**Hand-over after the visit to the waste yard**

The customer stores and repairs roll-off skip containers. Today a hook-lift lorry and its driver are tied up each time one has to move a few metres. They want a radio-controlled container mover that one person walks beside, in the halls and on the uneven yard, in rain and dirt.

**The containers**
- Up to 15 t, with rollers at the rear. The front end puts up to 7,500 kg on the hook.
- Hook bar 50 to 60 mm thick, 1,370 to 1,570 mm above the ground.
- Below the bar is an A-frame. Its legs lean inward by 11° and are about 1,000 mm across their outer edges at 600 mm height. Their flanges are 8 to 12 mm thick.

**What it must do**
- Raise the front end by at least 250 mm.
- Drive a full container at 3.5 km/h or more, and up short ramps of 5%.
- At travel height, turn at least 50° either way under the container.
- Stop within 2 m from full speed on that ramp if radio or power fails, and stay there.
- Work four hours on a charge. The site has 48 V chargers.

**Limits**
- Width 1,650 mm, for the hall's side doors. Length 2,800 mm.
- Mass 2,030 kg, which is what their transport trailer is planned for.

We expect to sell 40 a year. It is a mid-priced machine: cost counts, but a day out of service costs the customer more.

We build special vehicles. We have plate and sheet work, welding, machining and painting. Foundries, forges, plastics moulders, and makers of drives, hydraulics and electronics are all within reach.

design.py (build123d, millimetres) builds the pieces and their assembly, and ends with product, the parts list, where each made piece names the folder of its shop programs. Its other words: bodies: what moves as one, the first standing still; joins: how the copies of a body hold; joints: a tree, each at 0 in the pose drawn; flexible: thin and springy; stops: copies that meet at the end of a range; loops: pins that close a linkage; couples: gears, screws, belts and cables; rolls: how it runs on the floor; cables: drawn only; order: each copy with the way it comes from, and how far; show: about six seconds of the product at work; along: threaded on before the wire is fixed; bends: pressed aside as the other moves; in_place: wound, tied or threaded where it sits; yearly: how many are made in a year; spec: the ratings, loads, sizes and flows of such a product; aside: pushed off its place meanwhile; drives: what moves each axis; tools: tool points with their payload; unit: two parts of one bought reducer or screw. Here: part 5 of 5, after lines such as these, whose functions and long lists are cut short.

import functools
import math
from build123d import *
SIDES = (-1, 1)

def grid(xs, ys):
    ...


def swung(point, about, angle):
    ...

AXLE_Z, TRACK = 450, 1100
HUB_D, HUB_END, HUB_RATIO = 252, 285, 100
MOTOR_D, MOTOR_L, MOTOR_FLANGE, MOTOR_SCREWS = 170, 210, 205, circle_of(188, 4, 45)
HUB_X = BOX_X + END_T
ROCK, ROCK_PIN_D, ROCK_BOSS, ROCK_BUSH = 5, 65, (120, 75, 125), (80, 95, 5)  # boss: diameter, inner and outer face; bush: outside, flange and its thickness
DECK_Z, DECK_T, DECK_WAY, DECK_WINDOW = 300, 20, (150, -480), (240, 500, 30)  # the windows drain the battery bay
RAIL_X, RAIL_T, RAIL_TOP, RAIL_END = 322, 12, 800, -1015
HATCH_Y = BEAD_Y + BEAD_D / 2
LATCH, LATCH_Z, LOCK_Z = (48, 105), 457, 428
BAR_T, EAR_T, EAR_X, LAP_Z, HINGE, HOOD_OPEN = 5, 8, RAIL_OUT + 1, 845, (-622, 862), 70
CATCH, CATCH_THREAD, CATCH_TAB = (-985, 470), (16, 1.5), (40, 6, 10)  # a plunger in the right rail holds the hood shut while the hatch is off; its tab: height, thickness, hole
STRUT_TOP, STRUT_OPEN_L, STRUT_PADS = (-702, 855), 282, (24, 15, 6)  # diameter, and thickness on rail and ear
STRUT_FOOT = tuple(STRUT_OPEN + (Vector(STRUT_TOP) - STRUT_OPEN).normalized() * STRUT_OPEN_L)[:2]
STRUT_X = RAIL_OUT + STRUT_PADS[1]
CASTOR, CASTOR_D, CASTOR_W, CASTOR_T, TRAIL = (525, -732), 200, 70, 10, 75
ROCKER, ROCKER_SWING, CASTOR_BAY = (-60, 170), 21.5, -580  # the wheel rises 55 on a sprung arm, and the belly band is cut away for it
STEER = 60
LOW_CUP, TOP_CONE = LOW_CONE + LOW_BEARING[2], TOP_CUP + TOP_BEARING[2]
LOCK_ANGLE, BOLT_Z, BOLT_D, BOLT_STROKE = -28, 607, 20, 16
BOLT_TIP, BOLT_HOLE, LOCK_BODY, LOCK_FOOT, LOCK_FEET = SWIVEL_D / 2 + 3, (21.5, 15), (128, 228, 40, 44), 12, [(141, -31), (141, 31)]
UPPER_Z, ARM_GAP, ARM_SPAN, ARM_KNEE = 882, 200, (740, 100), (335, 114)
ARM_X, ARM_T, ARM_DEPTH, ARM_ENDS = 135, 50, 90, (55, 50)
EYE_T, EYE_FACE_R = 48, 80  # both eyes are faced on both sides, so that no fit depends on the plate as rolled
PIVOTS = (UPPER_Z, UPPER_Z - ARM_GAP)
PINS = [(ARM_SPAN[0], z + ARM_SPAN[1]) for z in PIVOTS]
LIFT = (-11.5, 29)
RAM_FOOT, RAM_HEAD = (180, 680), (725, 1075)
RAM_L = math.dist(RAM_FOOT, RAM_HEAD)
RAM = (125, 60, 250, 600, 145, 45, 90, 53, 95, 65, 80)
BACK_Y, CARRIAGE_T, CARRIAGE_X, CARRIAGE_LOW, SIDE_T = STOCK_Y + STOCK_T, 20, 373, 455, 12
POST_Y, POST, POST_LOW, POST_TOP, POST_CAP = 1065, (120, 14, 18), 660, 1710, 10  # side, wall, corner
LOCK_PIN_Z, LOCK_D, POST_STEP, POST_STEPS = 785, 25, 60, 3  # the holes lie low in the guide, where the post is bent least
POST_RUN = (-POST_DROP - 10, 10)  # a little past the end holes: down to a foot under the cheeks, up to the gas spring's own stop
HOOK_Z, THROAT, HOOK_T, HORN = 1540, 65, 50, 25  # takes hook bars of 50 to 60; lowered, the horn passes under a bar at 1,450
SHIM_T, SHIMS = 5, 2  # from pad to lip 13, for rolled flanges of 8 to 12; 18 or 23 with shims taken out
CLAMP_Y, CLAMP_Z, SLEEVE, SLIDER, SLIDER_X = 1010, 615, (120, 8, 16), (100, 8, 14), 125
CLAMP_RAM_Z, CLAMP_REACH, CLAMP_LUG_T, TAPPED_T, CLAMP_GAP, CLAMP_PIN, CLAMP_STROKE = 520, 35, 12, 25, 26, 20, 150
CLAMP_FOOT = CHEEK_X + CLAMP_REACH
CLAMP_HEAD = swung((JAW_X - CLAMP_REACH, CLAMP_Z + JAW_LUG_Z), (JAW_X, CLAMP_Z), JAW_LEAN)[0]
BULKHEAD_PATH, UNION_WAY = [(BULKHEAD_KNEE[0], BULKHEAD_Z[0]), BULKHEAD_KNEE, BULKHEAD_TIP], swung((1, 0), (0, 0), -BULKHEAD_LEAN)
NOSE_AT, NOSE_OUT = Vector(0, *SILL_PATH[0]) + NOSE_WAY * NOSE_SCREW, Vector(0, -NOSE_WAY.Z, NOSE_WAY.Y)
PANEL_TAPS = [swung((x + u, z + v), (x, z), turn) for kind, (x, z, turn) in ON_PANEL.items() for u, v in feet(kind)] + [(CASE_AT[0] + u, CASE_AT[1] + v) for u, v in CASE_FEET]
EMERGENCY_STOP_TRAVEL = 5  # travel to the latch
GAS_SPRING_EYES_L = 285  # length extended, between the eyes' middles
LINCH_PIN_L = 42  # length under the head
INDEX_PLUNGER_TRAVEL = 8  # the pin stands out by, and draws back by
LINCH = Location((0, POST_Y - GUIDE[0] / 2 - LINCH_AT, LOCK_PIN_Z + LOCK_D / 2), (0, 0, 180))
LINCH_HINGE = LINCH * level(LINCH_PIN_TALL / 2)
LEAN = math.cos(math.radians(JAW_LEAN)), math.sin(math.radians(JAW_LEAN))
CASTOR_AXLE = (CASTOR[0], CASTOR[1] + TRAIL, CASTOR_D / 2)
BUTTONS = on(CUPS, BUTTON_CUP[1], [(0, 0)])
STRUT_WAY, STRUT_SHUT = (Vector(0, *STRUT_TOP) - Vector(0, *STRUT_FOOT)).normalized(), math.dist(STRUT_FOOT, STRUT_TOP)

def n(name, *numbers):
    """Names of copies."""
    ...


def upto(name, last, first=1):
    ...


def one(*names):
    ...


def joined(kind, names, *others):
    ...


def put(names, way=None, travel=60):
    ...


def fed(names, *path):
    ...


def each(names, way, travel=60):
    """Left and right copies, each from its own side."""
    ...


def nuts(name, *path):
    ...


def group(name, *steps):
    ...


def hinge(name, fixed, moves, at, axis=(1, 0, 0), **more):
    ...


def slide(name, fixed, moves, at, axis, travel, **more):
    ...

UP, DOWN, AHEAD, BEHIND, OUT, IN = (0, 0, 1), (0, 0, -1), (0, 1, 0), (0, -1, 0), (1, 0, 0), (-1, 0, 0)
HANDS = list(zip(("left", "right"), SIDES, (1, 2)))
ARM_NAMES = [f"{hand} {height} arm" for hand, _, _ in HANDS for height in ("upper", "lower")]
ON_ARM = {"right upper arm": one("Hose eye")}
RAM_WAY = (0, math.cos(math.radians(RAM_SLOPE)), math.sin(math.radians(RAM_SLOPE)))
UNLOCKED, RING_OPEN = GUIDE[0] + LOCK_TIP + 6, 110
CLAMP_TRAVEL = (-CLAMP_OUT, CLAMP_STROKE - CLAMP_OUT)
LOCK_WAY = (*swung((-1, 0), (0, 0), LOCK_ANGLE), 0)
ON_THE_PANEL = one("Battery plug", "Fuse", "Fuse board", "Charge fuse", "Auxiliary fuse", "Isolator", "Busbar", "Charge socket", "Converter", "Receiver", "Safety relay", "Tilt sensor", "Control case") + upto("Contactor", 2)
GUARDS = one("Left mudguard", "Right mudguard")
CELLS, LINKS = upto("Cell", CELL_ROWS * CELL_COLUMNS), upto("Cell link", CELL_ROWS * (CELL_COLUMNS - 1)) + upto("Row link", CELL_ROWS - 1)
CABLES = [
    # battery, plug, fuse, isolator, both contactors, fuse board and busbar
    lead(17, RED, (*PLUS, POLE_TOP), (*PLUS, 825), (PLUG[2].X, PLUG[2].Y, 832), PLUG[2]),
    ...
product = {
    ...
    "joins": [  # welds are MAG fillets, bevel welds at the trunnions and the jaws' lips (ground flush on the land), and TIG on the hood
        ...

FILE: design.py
        *joined("weld", upto("Rail", 2), "Axle rear-1", "Deck-1", "Tail plate-1"),
        *joined("weld", one("Belly band", "Tail plate") + GUARDS, "Deck-1"),
        *joined("weld", upto("Side post", 2) + one("Tail plate"), "Belly band-1"),
        *[[guard, f"{name}-{k}", "weld"] for k, guard in enumerate(GUARDS, 1) for name in ("Rail", "Side post", "Button cup", "Inner wing")],
        *[[f"{a}-{k}", f"{b}-{k}", "weld"] for k in (1, 2) for a, b in (("Rail pad", "Rail"), ("Panel lug", "Rail"), ("Inner wing", "Rail"), ("Ear pad", "Hood ear"), ("Sleeve gusset", "Clamp sleeve"), ("Clamp sleeve", "Cheek"), ("Clamp sleeve", "Carriage side"),
                                                                        ("Axle end", "Axle top"), ("Arm fender", "Axle top"), ("Pad seat", "Carriage side"), ("Slider", "Jaw"), ("Jaw lip", "Jaw"))],
        *joined("weld", upto("Trunnion", 4) + upto("Foot lug", 2) + one("Hose bracket"), "Swivel-1"),
        *joined("weld", upto("Foot lug", 2), "Lug floor-1"),
        ["Hose eye-1", "Arm-3", "weld"],
        *joined("weld", upto("Sleeve gusset", 2), "Carriage back-1"),
        *joined("press", one("Lower bearing cup", "Upper bearing cup", "Swivel seal"), "Swivel-1"),
        *joined("glue", one("Steering scale"), "Swivel-1"),
        *[[f"{name}-{k}", f"Arm-{k}", "press"] for k in range(1, 5) for name in ("Trunnion bush", "Bush")],
        *joined("weld", one("Headstock flange") + upto("Arm lug", 4) + upto("Head lug", 2) + upto("Wing gusset", 2), "Headstock-1"),
        *joined("weld", upto("Cheek", 2) + upto("Carriage side", 2), "Carriage back-1", "Carriage roof-1"),
        *joined("weld", upto("Cheek", 2) + one("Carriage roof"), "Post guide-1"),
        *[[f"{name}-{k}", f"{base}-{(k + 1) // 2}", "weld"] for k in range(1, 5) for name, base in (("Tie boss", "Carriage side"), ("Jaw rib", "Jaw"), ("Clamp lug", "Cheek" if k % 2 else "Jaw"), ("Tapped lug", "Cheek" if k % 2 else "Jaw"))],
        *joined("weld", upto("Cheek", 2), "Post foot-1"),
        *joined("weld", one("Cap bar", "Hook"), "Post-1"),
        *[[f"Lead bush-{k}", f"{'Cheek' if k % 2 else 'Jaw'}-{(k + 1) // 2}", "press"] for k in range(1, 5)],
        *joined("weld", upto("Tray end", 2), "Battery tray-1"),
        *joined("weld", one("Hood bar", "Arch bead", "Catch tab"), "Hood wall-1"),
        *joined("weld", upto("Hood ear", 2), "Hood bar-1"),
        ["Hatch frame-1", "Arch bead-1", "weld"],
        *joined("weld", upto("Hatch pin", 2), "Hatch-1"),  # by capacitor discharge
        ["Lift pipe-1", "Lift barrel-1", "weld"],  # as the cylinder is sold
        *joined("glue", one("Hood wall", "Hood bar", "Hood top"), "Hood bond-1"),
        ["Latch case-1", "Hatch-1", "snap"],
        ["Grommet-1", "Battery cover-1", "snap"],
    ],
    "joints": [
        *[hinge(f"{hand} wheel", "chassis", f"{hand} wheel", (s * TRACK / 2, 0, AXLE_Z)) for hand, s, _ in HANDS],
        *[hinge(f"{hand} rotor", "chassis", f"{hand} rotor", (s * (HUB_X - MOTOR_L / 2), 0, AXLE_Z)) for hand, s, _ in HANDS],
        hinge("castor swivel", "chassis", "castor fork", (*CASTOR, DECK_Z - DECK_T - 18), UP),
        hinge("castor spring", "castor fork", "castor rocker", (CASTOR[0], CASTOR[1] + ROCKER[0], ROCKER[1]), range=[0, ROCKER_SWING], holds_by=["Castor rocker-1", "Castor fork-1"]),
        hinge("castor wheel", "castor rocker", "castor wheel", CASTOR_AXLE),
        hinge("rock", "chassis", "kingpin", (0, 0, AXLE_Z), AHEAD, range=[-ROCK, ROCK], holds_by=["Rock spring-1", "Steering table-1"]),
        # The wheels steer it by their difference in speed, and only when coupled. With the arms low the controller keeps it within 20 degrees, and the fenders end it soon after, except where the kingpin is rocked away from them.
        hinge("steer", "kingpin", "swivel", (0, 0, LOW_CUP), UP, range=[-STEER, STEER], after={"lift": LIFT[1]}),
        slide("steering lock", "kingpin", "steering lock", (*swung((BOLT_TIP, 0), (0, 0), LOCK_ANGLE), BOLT_Z), LOCK_WAY, (0, BOLT_STROKE)),
        *[slide(f"{hand} stop button", "chassis", f"{hand} stop button", tuple(at.position), DOWN, (0, EMERGENCY_STOP_TRAVEL)) for (hand, _, _), at in zip(HANDS, BUTTONS)],

        hinge("lift", "swivel", ARM_NAMES[0], (-ARM_X - ARM_T / 2, 0, UPPER_Z), range=list(LIFT)),
        *[hinge(name, "swivel", name, (x * (ARM_X + ARM_T / 2), 0, z)) for name, (x, z) in list(zip(ARM_NAMES, grid(SIDES, PIVOTS)))[1:]],
        hinge("carriage pin", ARM_NAMES[0], "carriage", (-ARM_X - ARM_T / 2, *PINS[0])),
        hinge("cylinder foot", "swivel", "lift barrel", (0, *RAM_FOOT)),
        slide("cylinder stroke", "lift barrel", "lift rod", (0, *RAM_HEAD), RAM_WAY, (RAM[3] - RAM_L, RAM[3] + RAM[2] - RAM_L)),
        slide("linch pin", "carriage", "linch pin", tuple(LINCH.position), UP, (0, LINCH_PIN_L + 8), comes_out=True, after={"linch ring": RING_OPEN}, holds_by="hand"),
        hinge("linch ring", "linch pin", "linch ring", tuple(LINCH_HINGE.position), IN, range=[0, RING_OPEN], holds_by=["Linch ring-1", "Linch pin-1"]),
        slide("lock pin", "carriage", "lock pin", (0, POST_Y, LOCK_PIN_Z), AHEAD, (0, UNLOCKED), comes_out=True, after={"linch pin": LINCH_PIN_L + 8}),
        # Its gas spring bears the post's 52 kg, so the pin comes out free and one hand on the hook sets the height.
        slide("post", "carriage", "post", (0, POST_Y, LOCK_PIN_Z), UP, POST_RUN, after={"lock pin": UNLOCKED}, holds_by=["Lock pin-1", "Post-1"]),
        *[slide(f"{hand} clamp", "carriage", f"{hand} jaw", (s * CARRIAGE_X, CLAMP_Y, CLAMP_Z), (s, 0, 0), CLAMP_TRAVEL) for hand, s, _ in HANDS],
        *[hinge(f"{hand} clamp foot", "carriage", f"{hand} clamp barrel", (s * CLAMP_FOOT, CLAMP_Y, CLAMP_RAM_Z), AHEAD) for hand, s, _ in HANDS],
        *[slide(f"{hand} clamp stroke", f"{hand} clamp barrel", f"{hand} clamp rod", (s * CLAMP_HEAD, CLAMP_Y, CLAMP_RAM_Z), (s, 0, 0), CLAMP_TRAVEL) for hand, s, _ in HANDS],
        slide("hood catch", "chassis", "hood catch", (RAIL_X, *CATCH), IN, (0, INDEX_PLUNGER_TRAVEL), holds_by=["Catch plunger-1", "Catch body-1"]),
        hinge("hood", "chassis", "hood", (0, *HINGE), IN, range=[0, HOOD_OPEN], after={"latch": 90, "hood catch": INDEX_PLUNGER_TRAVEL}, holds_by=["Gas spring rod-1", "Gas spring tube-1"]),
        slide("hatch", "hood", "hatch", (0, HATCH_Y, LATCH_Z), BEHIND, (0, 60), comes_out=True, after={"latch": 90}),
        hinge("latch", "hatch", "latch", (0, HATCH_Y, LOCK_Z), BEHIND, range=[0, 90], holds_by=["Latch barrel-1", "Latch case-1"]),
        *[hinge(f"{hand} strut foot", "chassis", f"{hand} strut rod", (s * (STRUT_X + 6), *STRUT_FOOT)) for hand, s, _ in HANDS],
        *[slide(f"{hand} strut", f"{hand} strut rod", f"{hand} strut tube", (s * (STRUT_X + 6), *STRUT_TOP), tuple(STRUT_WAY), (0, GAS_SPRING_EYES_L - STRUT_SHUT)) for hand, s, _ in HANDS],
    ],
    "loops": [
        *[{"between": [name, "carriage"], "at": [x * (ARM_X + ARM_T / 2), *at], "axis": list(OUT)} for name, (x, at) in list(zip(ARM_NAMES, grid(SIDES, PINS)))[1:]],
        {"between": ["lift rod", "carriage"], "at": [0, *RAM_HEAD], "axis": list(OUT)},
        *[{"between": [f"{hand} clamp rod", f"{hand} jaw"], "at": [s * CLAMP_HEAD, CLAMP_Y, CLAMP_RAM_Z], "axis": list(AHEAD)} for hand, s, _ in HANDS],
        *[{"between": [f"{hand} strut tube", "hood"], "at": [s * (STRUT_X + 6), *STRUT_TOP], "axis": list(OUT)} for hand, s, _ in HANDS],
    ],
    "couples": [{"follows": f"{hand} rotor", "drive": f"{hand} wheel", "ratio": -HUB_RATIO, "between": [f"Sun shaft-{k}", f"Hub housing-{k}"], "unit": True} for hand, _, k in HANDS],
    "bends": [[spring, "Steering table-1"] for spring in upto("Rock spring", 4)],
    "stops": [
        {"joint": "steer", "at": STEER, "between": ["Foot lug-1", "Buffer-1"]},
        {"joint": "steer", "at": -STEER, "between": ["Foot lug-2", "Buffer-2"]},
        *[{"joint": "rock", "at": s * ROCK, "between": ["Kingpin-1", "Axle bottom-1"]} for s in SIDES],
        {"joint": "post", "at": POST_RUN[0], "between": ["Post-1", "Post foot-1"]},
        {"joint": "post", "at": POST_RUN[1], "between": ["Post spring tube-1", "Post spring rod-1"]},
        *[{"joint": f"{hand} clamp", "at": at, "between": [f"Clamp rod-{k}", f"Clamp barrel-{k}"]} for hand, _, k in HANDS for at in CLAMP_TRAVEL],
        {"joint": "linch pin", "at": 0, "between": ["Linch pin-1", "Lock pin-1"]},
        {"joint": "hatch", "at": 0, "between": ["Hatch-1", "Hatch frame-1"]},
        {"joint": "hood", "at": 0, "between": ["Arch bead-1", "Sill-1"]},
        {"joint": "hood", "at": HOOD_OPEN, "between": ["Hood ear-1", "Hood stop-1"]},
    ],
    # Wheels: 16 N m rated and 35 N m peak through 100:1 at 90%. Lift: 221 kN at 180 bar, at 90% on its shortest lever of 0.312 m, fed with 8 L/min.
    # Clamps: 40/25 closing at 180 bar. Steering lock: 28/20 drawing back at 180 bar against its spring.
    # From 4 km/h down 5% the train stops within 1.2 m if the power fails, and 1.5 m at the stop button. Uncoupled, a power failure at 2 km/h lifts the tail by under 3 degrees, and it falls back.
    # The board takes the slope from the tilt sensor, less the lean that it measured while lifting, and stops a coupled train at 6%. Uncoupled, it allows 2 km/h and 1,000 N m a wheel.
    # It takes load on the hook only while both jaws' switches see a flange and the clamps are at pressure. Otherwise the lift creeps, and stops and comes down again at 3 bar over the
    # empty carriage's pressure (170 kg; 300 would tip the mover) or when the tail rises by a degree. If a switch or the pressure drops out under load, it stops the wheels and allows only lowering.
    # It opens the jaws only at a standstill, with the steering lock in and the lift's pressure that of the empty carriage. It steers only with the lock out.
    # The brake of lift and clamps is their holding valves
    "drives": [
        *[{"joint": f"{hand} wheel", "by": [f"Motor stator-{k}", f"Motor rotor-{k}"], "rated": 1430, "peak": 3150, "speed": 142, "brake": True} for hand, _, k in HANDS],
        {"joint": "lift", "by": ["Lift barrel-1", "Lift rod-1"], "rated": 62000, "peak": 62000, "speed": 1.8, "brake": True},
        {"joint": "steering lock", "by": ["Steering lock body-1", "Steering lock bolt-1"], "rated": 4500, "peak": 4500, "speed": 50},
        *[{"joint": f"{hand} clamp", "by": [f"Clamp barrel-{k}", f"Clamp rod-{k}"], "rated": 13700, "peak": 13700, "speed": 50, "brake": True} for hand, _, k in HANDS],
    ],
    "tools": [{"on": "Hook-1", "at": [0, POST_Y + POST[0] / 2 + 8 + THROAT / 2, HOOK_Z], "payload_kg": 7500}],
    "rolls": {"along": list(AHEAD), "wheels": [["left wheel", "Tyre-1"], ["right wheel", "Tyre-2"], ["castor wheel", "Castor wheel-1"]]},
    # 48 V, 280 Ah from the cells (95 mm2): plug, fuse 300 A, isolator, two contactors in series, fuse board; minus returns over the busbar and the plug.
    # From fuse board and busbar a pair to each inverter (50 mm2, 160 A) and to the pump controller (35 mm2, 100 A).
    # Driving draws 200 A at the motors' rating and 430 A for the seconds of their peak, half of it in each pair; lifting draws 75 A, and never together with the peak.
    # The charging socket lies between fuse and isolator, behind a 63 A fuse (16 mm2). Its two break contacts lie in the relay's two stop channels, on a lead of four cores:
    # with the charging plug in, the contactors stay open and the brakes on.
    # Each wheel motor: three phases (25 mm2) from its inverter, which also reads its encoder and temperature sensor and switches the minus of its brake, on a cable each.
    # Pump motor: both leads from the pump controller (35 mm2).
    # 24 V, 12 A from the converter, behind the isolator and a 15 A fuse, on two leads: to the vehicle board (5 A fuse; 3.6 A with receiver, beacon, sensors, valves and the drivers' logic),
    # and to the safety relay (5.5 A with both contactors' coils and both brakes). The drivers charge their capacitors from their logic supply before the contactors close.
    # CAN from the board: receiver, pump controller, both inverters, steering reader (which also reads the lock's switch) and valve bank (two pressure sensors).
    # From the valve bank it goes on, with 24 V, to the tilt sensor and to the lift cylinder's stroke sensor, and from that to the input module, which reads both outputs of each jaw's switch.
    # Six valve coils of 0.33 A: low-side switches on the board, fed through the safety relay.
    # Both stop buttons, the charging socket and the receiver's stop contacts, in two channels, drop the relay. At once it shuts the valves and takes the inverters' enable,
    # and they brake within their peak torque: 0.08 g coupled, and 0.14 g uncoupled, which brings the mover alone to rest in 0.4 s.
    # After 0.5 s it opens both contactors and cuts the brakes' plus, whatever the inverters do. It resets only if both contactors' mirror contacts have closed.
    "cables": CABLES,
    "order": [
        put(one("Axle bottom")), put(one("Axle front", "Axle rear"), UP), put(upto("Spring seat", 2) + upto("Axle top", 2), UP), put(n("Rock boss", 1), BEHIND), put(n("Rock boss", 2), AHEAD),
        *each(upto("Axle end", 2), OUT), put(upto("Arm fender", 2), UP),
        put(upto("Rail", 2), BEHIND), put(one("Deck"), DOWN), put(one("Tail plate"), BEHIND), put(one("Belly band"), BEHIND, 600), put(GUARDS, UP, 450), *each(upto("Side post", 2), OUT),
        *each(upto("Rail pad", 2), OUT, 20), *each(upto("Panel lug", 2), IN), *each(upto("Inner wing", 2), OUT), put(upto("Button cup", 2), UP),
        put(one("Castor plate", "Castor fork", "Castor rocker", "Castor wheel"), DOWN, 100), put(upto("Castor bolt", 4), DOWN, 30), put(one("Counterweight"), DOWN, 80), put(upto("Weight bolt", 4), DOWN, 90),
        put(one("Bumper"), BEHIND), put(upto("Bumper bolt", 4), AHEAD), put(upto("Eye plug", 2), UP),
        group("sill", put(one("Sill")), put(upto("Sill end", 2), DOWN), put(upto("Sill end screw", 4), tuple(NOSE_OUT), 15)), put(["@sill"], UP), put(upto("Sill screw", 2), AHEAD, 30),
        *[fed(n("Rock bush", k), (0, -s * 60, 0), (0, 0, 200)) for _, s, k in HANDS], put(upto("Rock spring", 4), UP),
        group("kingpin", put(one("Kingpin")), put(one("Steering table"), UP, 340), put(upto("Steering stop", 2), UP),
              *[put(n("Buffer", k), (-s * math.cos(math.radians(STEER)), math.sin(math.radians(STEER)), 0), 20) for _, s, k in HANDS]),
        put(["@kingpin"], UP, 280), put(one("Rock pin"), AHEAD, 260), put(one("Rock bolt"), DOWN, 130), put(one("Steering reader"), UP), put(upto("Reader screw", 2), UP, 30),
        put(one("Steering lock body", "Steering lock bolt"), UP), put(upto("Steering lock screw", 2), UP, 35),
        *[step for hand, s, k in HANDS for step in (
            group(f"{hand} drive", put([*[f"{name}-{k}" for name in ("Hub spindle", "Hub housing", "Sun shaft")], *n("Hub bearing cup", 2 * k - 1, 2 * k), *n("Hub bearing cone", 2 * k - 1, 2 * k)]),
                  put([f"{name}-{k}" for name in ("Motor stator", "Motor rotor", "Brake body", "Brake disc", "Encoder ring", "Encoder reader")], (-s, 0, 0)), put(upto("Motor screw", 4 * k, 4 * k - 3), (-s, 0, 0), 30)),
            put([f"@{hand} drive"], (s, 0, 0), 330),
            *[fed(n("Hub bolt", 8 * k - 7 + j, 8 * k - 3 + j), (-s * 50, 0, 0), (0, 0, way * 400)) for j, way in enumerate((s, 1, -s, 1))])],
        put(upto("Mudguard edging", 2) + upto("Axle edging", 2), BEHIND, 30), *each(upto("Front edging", 2), IN, 30), *each(upto("Rear edging", 2), IN, 30),
        group("swivel", put(one("Swivel")), *each(upto("Trunnion", 4), OUT, 20), put(upto("Foot lug", 2), AHEAD), put(one("Lug floor"), AHEAD, 130), put(one("Hose bracket"), OUT),
              put(one("Steering scale"), DOWN, 20), put(one("Lower bearing cup", "Lower bearing cone"), DOWN, 70), put(one("Swivel seal"), DOWN, 20)),
        put(["@swivel"], UP, 330), put(one("Upper bearing cup", "Upper bearing cone"), UP, 90), put(one("Lock nut"), UP), put(one("Cap O-ring"), UP), put(one("Swivel cap"), UP), put(upto("Cap screw", 6) + one("Grease nipple"), UP, 30),
        group("cylinder", put(one("Lift barrel", "Lift pipe", "Lift rod") + upto("Eye bush", 2)), *[put(n("Grease nipple", k), (0, -s * RAM_WAY[2], s * RAM_WAY[1]), 20) for k, s in zip((10, 11), SIDES)]),
        put(["@cylinder"], RAM_WAY, 120), put(one("Cylinder pin"), IN, 100), put(n("Pin flag", 5), OUT, 20), put(n("Flag screw", 9, 10) + n("Flag bolt", 5), OUT, 30),
        *[step for k, name in enumerate(ARM_NAMES, 1) for step in (group(name, put(n("Arm", k)), *[put([eye], DOWN) for eye in ON_ARM.get(name, [])],
                                                                         put(n("Trunnion bush", k) + n("Bush", k), OUT), put(n("Grease nipple", 2 * k, 2 * k + 1), UP, 20)), fed([f"@{name}"], ((EYE_T + 1) * SIDES[k > 2], 0, 0), (0, 120, 0)))],
        *each(upto("Trunnion cap", 4), OUT, 20), *each(upto("Trunnion screw", 4), OUT, 35), put(one("Hose clamp"), UP), put(one("Hose clamp bolt"), UP, 70),
        group("headstock", put(one("Headstock")), put(upto("Head lug", 2), BEHIND), put(n("Arm lug", 1, 2), BEHIND), put(n("Arm lug", 3, 4), BEHIND), put(upto("Wing gusset", 2), BEHIND), put(one("Headstock flange"), UP)),
        put(["@headstock"], AHEAD, 130), *each(upto("Arm pin", 4), OUT, 100), *each(upto("Pin flag", 4), OUT, 20), *each(upto("Flag screw", 8), OUT, 25), *each(upto("Flag bolt", 4), OUT, 30),
        put(n("Cylinder pin", 2), IN, 100), put(n("Pin flag", 6), OUT, 20), put(n("Flag screw", 11, 12) + n("Flag bolt", 6), OUT, 30),
        group("carriage", put(one("Post guide")), *each(upto("Cheek", 2), OUT), put(one("Carriage back"), BEHIND), put(one("Carriage roof"), UP), put(one("Post foot"), DOWN),
              *each(n("Tapped lug", 1, 3), OUT), *each(n("Clamp lug", 1, 3), OUT), *each(upto("Carriage side", 2), OUT), *each(upto("Clamp sleeve", 2), OUT, 330), put(upto("Sleeve gusset", 2), AHEAD, 260),
              *each(upto("Tie boss", 4), OUT, 20), put(upto("Pad seat", 2), AHEAD), *each(n("Lead bush", 1, 3), IN, 20), put(one("Input module"), AHEAD), put(upto("Module screw", 2), AHEAD, 25),
              fed(one("Flow divider"), (0, 20, 0), (0, 0, -320)), put(upto("Divider screw", 2), BEHIND, 40), put(upto("Tie bar", 2), OUT, 820), *each(upto("Pin cap", 4), OUT, 20), *each(upto("Pin screw", 4), OUT, 30),
              *[put(n("Pad shim", k, k + SHIMS), AHEAD) for k in range(1, SHIMS + 1)], put(upto("Contact pad", 2), AHEAD), put(upto("Pad screw", 8) + upto("Grease nipple", 14, 12), AHEAD, 40)),
        put(["@carriage"], AHEAD, 150), put(upto("Headstock bolt", 8), BEHIND, 45), *[fed(n("Pull bolt", 2 * k - 1, 2 * k), (0, -165, 0), (s * 250, 0, 0)) for _, s, k in HANDS],
        put(upto("Flange bolt", 4), UP, 40), put(one("Hose edging"), BEHIND),
        group("post", put(one("Post")), put(one("Cap bar"), UP), put(one("Hook"), AHEAD)), put(["@post"], UP, 460),
        put(one("Lock pin"), AHEAD, UNLOCKED), fed(one("Linch pin", "Linch ring"), (0, 0, 55), (0, -40, 0), (200, 0, 0)),
        group("post spring", put(one("Post cap")), put(one("Post spring tube", "Post spring rod"), DOWN, 20)),
        put(["@post spring"], UP, 1280), put(upto("Post screw", 2), UP, 30), put(one("Post spring nut"), DOWN, 30),
        *[step for hand, s, k in HANDS for step in (
            put(n("Clamp barrel", k) + n("Clamp rod", k), (s, 0, 0), 330), put(n("Clamp pin", 2 * k - 1), AHEAD, 70),
            group(f"{hand} jaw", put(n("Jaw", k)), put(n("Slider", k), (-s, 0, 0)), put(n("Tapped lug", 2 * k) + n("Clamp lug", 2 * k), (-s, 0, 0)), put(n("Jaw rib", 2 * k - 1, 2 * k), (s, 0, 0)), put(n("Jaw lip", k), (-s, 0, 0)),
                  put(n("Jaw switch", k) + n("Lead bush", 2 * k), (s * LEAN[0], 0, LEAN[1]), 30)),
            put([f"@{hand} jaw"], (s, 0, 0), 300), put(n("Clamp pin", 2 * k), AHEAD, 70))],
        *[step for k in (1, 2) for step in (put(n("Stop button", k) + n("Stop head", k), UP, 30), *[fed(n(name, k), (0, 0, -70), (0, -130, 0), (0, 0, 250)) for name in ("Stop nut", "Stop contacts")])],
        *[put(n("Gas spring tube", k) + n("Gas spring rod", k), UP, 250) for k in (1, 2)], *each(upto("Strut pin", 2), OUT, 30),
        put(one("Valve bank"), OUT), put(n("Mounting screw", 7, 8), OUT, 20), put(one("Power pack"), UP, 600), put(upto("Pack bolt", 4), UP, 20),
        put(one("Inverter plate"), IN), put(upto("Plate screw", 4), IN, 25), put(upto("Inverter", 2) + one("Pump controller"), IN), put(upto("Mounting screw", 6), IN, 20),
        group("panel", put(one("Switch panel")), put(ON_THE_PANEL, BEHIND), put(upto("Unit screw", len(PANEL_TAPS)), BEHIND, 20), put(one("Vehicle board"), BEHIND), put(upto("Board screw", 4), BEHIND),
              put(one("Control lid"), BEHIND), put(upto("Lid screw", 4), BEHIND, 20)),
        put(["@panel"], UP, 450), put(upto("Panel bolt", 4), BEHIND, 25), put(one("Catch body", "Catch plunger"), IN, 40),
        group("battery", put(one("Battery tray")), put(upto("Tray end", 2), UP, 500), put(CELLS + LINKS, UP, 500)), put(["@battery"], UP, 600),
        put(upto("Tray spacer", 4), UP, 100), *each(upto("Tray bolt", 4), OUT, 55), *nuts("Tray nut", (0, 0, 250)),
        group("cover", put(one("Battery cover")), put(one("Grommet"), UP, 20), put(one("Beacon"), UP), put(upto("Beacon screw", 2), UP, 20), put(upto("Beacon nut", 2), DOWN, 20)),
        put(["@cover"], UP, 150), put(upto("Cover screw", 4), UP, 20),
        group("bulkhead", put(one("Bulkhead")), *[put(upto(name, 4), (s * UNION_WAY[0], 0, s * UNION_WAY[1]), 35) for name, s in (("Bulkhead union", 1), ("Bulkhead nut", -1))]),
        put(["@bulkhead"], OUT), put(upto("Bulkhead bolt", 2), OUT, 20),
        *[step for _, s, k in HANDS for step in (put(n("Rim", k) + n("Tyre", k), (s, 0, 0), 340), put(upto("Wheel nut", 10 * k, 10 * k - 9), (s, 0, 0), 40))],
        group("hatch", put(one("Hatch")), put(upto("Hatch pin", 2), AHEAD, 20)),
        group("hood", put(one("Hood wall")), put(one("Hood bar"), AHEAD), put(upto("Hood ear", 2), DOWN, 70), *each(upto("Ear pad", 2), OUT, 20), put(one("Arch bead"), DOWN, 300), put(one("Hatch frame", "Catch tab"), AHEAD),
              {"put": one("Hood bond"), "in_place": "poured"}, put(one("Hood top"), UP, 80), put(["@hatch"], BEHIND, 60), put(one("Latch case", "Latch barrel"), BEHIND), put(one("Latch cam"), AHEAD)),
        {**put(["@hood"], UP, 520), "aside": {"Catch plunger-1": [-INDEX_PLUNGER_TRAVEL, 0, 0]}},
        *each(upto("Hinge pin", 2), OUT, 30), *each(upto("Hood stop", 2), OUT, 30), *[fed(n("Strut pin", k + 2), (s * 35, 0, 0), (0, 5, -135), (s * 330, 0, 0)) for _, s, k in HANDS],
        *[fed(one(f"{hand.title()} skirt"), (0, 0, -25), (s * 420, 0, 0)) for hand, s, _ in HANDS], *each(upto("Skirt screw", 10), OUT, 20), put(n("Skirt screw", 11, 12), BEHIND, 15),
    ],
    "show": [
        {"move": {"steering lock": BOLT_STROKE, "left clamp": 100, "right clamp": 100, "lift": LIFT[0]}, "seconds": 0.8},
        {"move": {"roll": 600}, "seconds": 1},
        {"move": {"left clamp": 0, "right clamp": 0, "lift": 0}, "seconds": 0.8},
        {"move": {"lift": LIFT[1], "steering lock": 0}, "seconds": 1},
        {"move": {"roll": -300, "steer": 40, "rock": -3}, "seconds": 1.4},
        {"move": {"roll": 0, "steer": 0, "rock": 0}, "seconds": 0.8},
        {"move": {"lift": 0}, "seconds": 0.6},
    ],
    "spec": {"grams": 2030000, "volts": 48, "run_hours": 4},
}
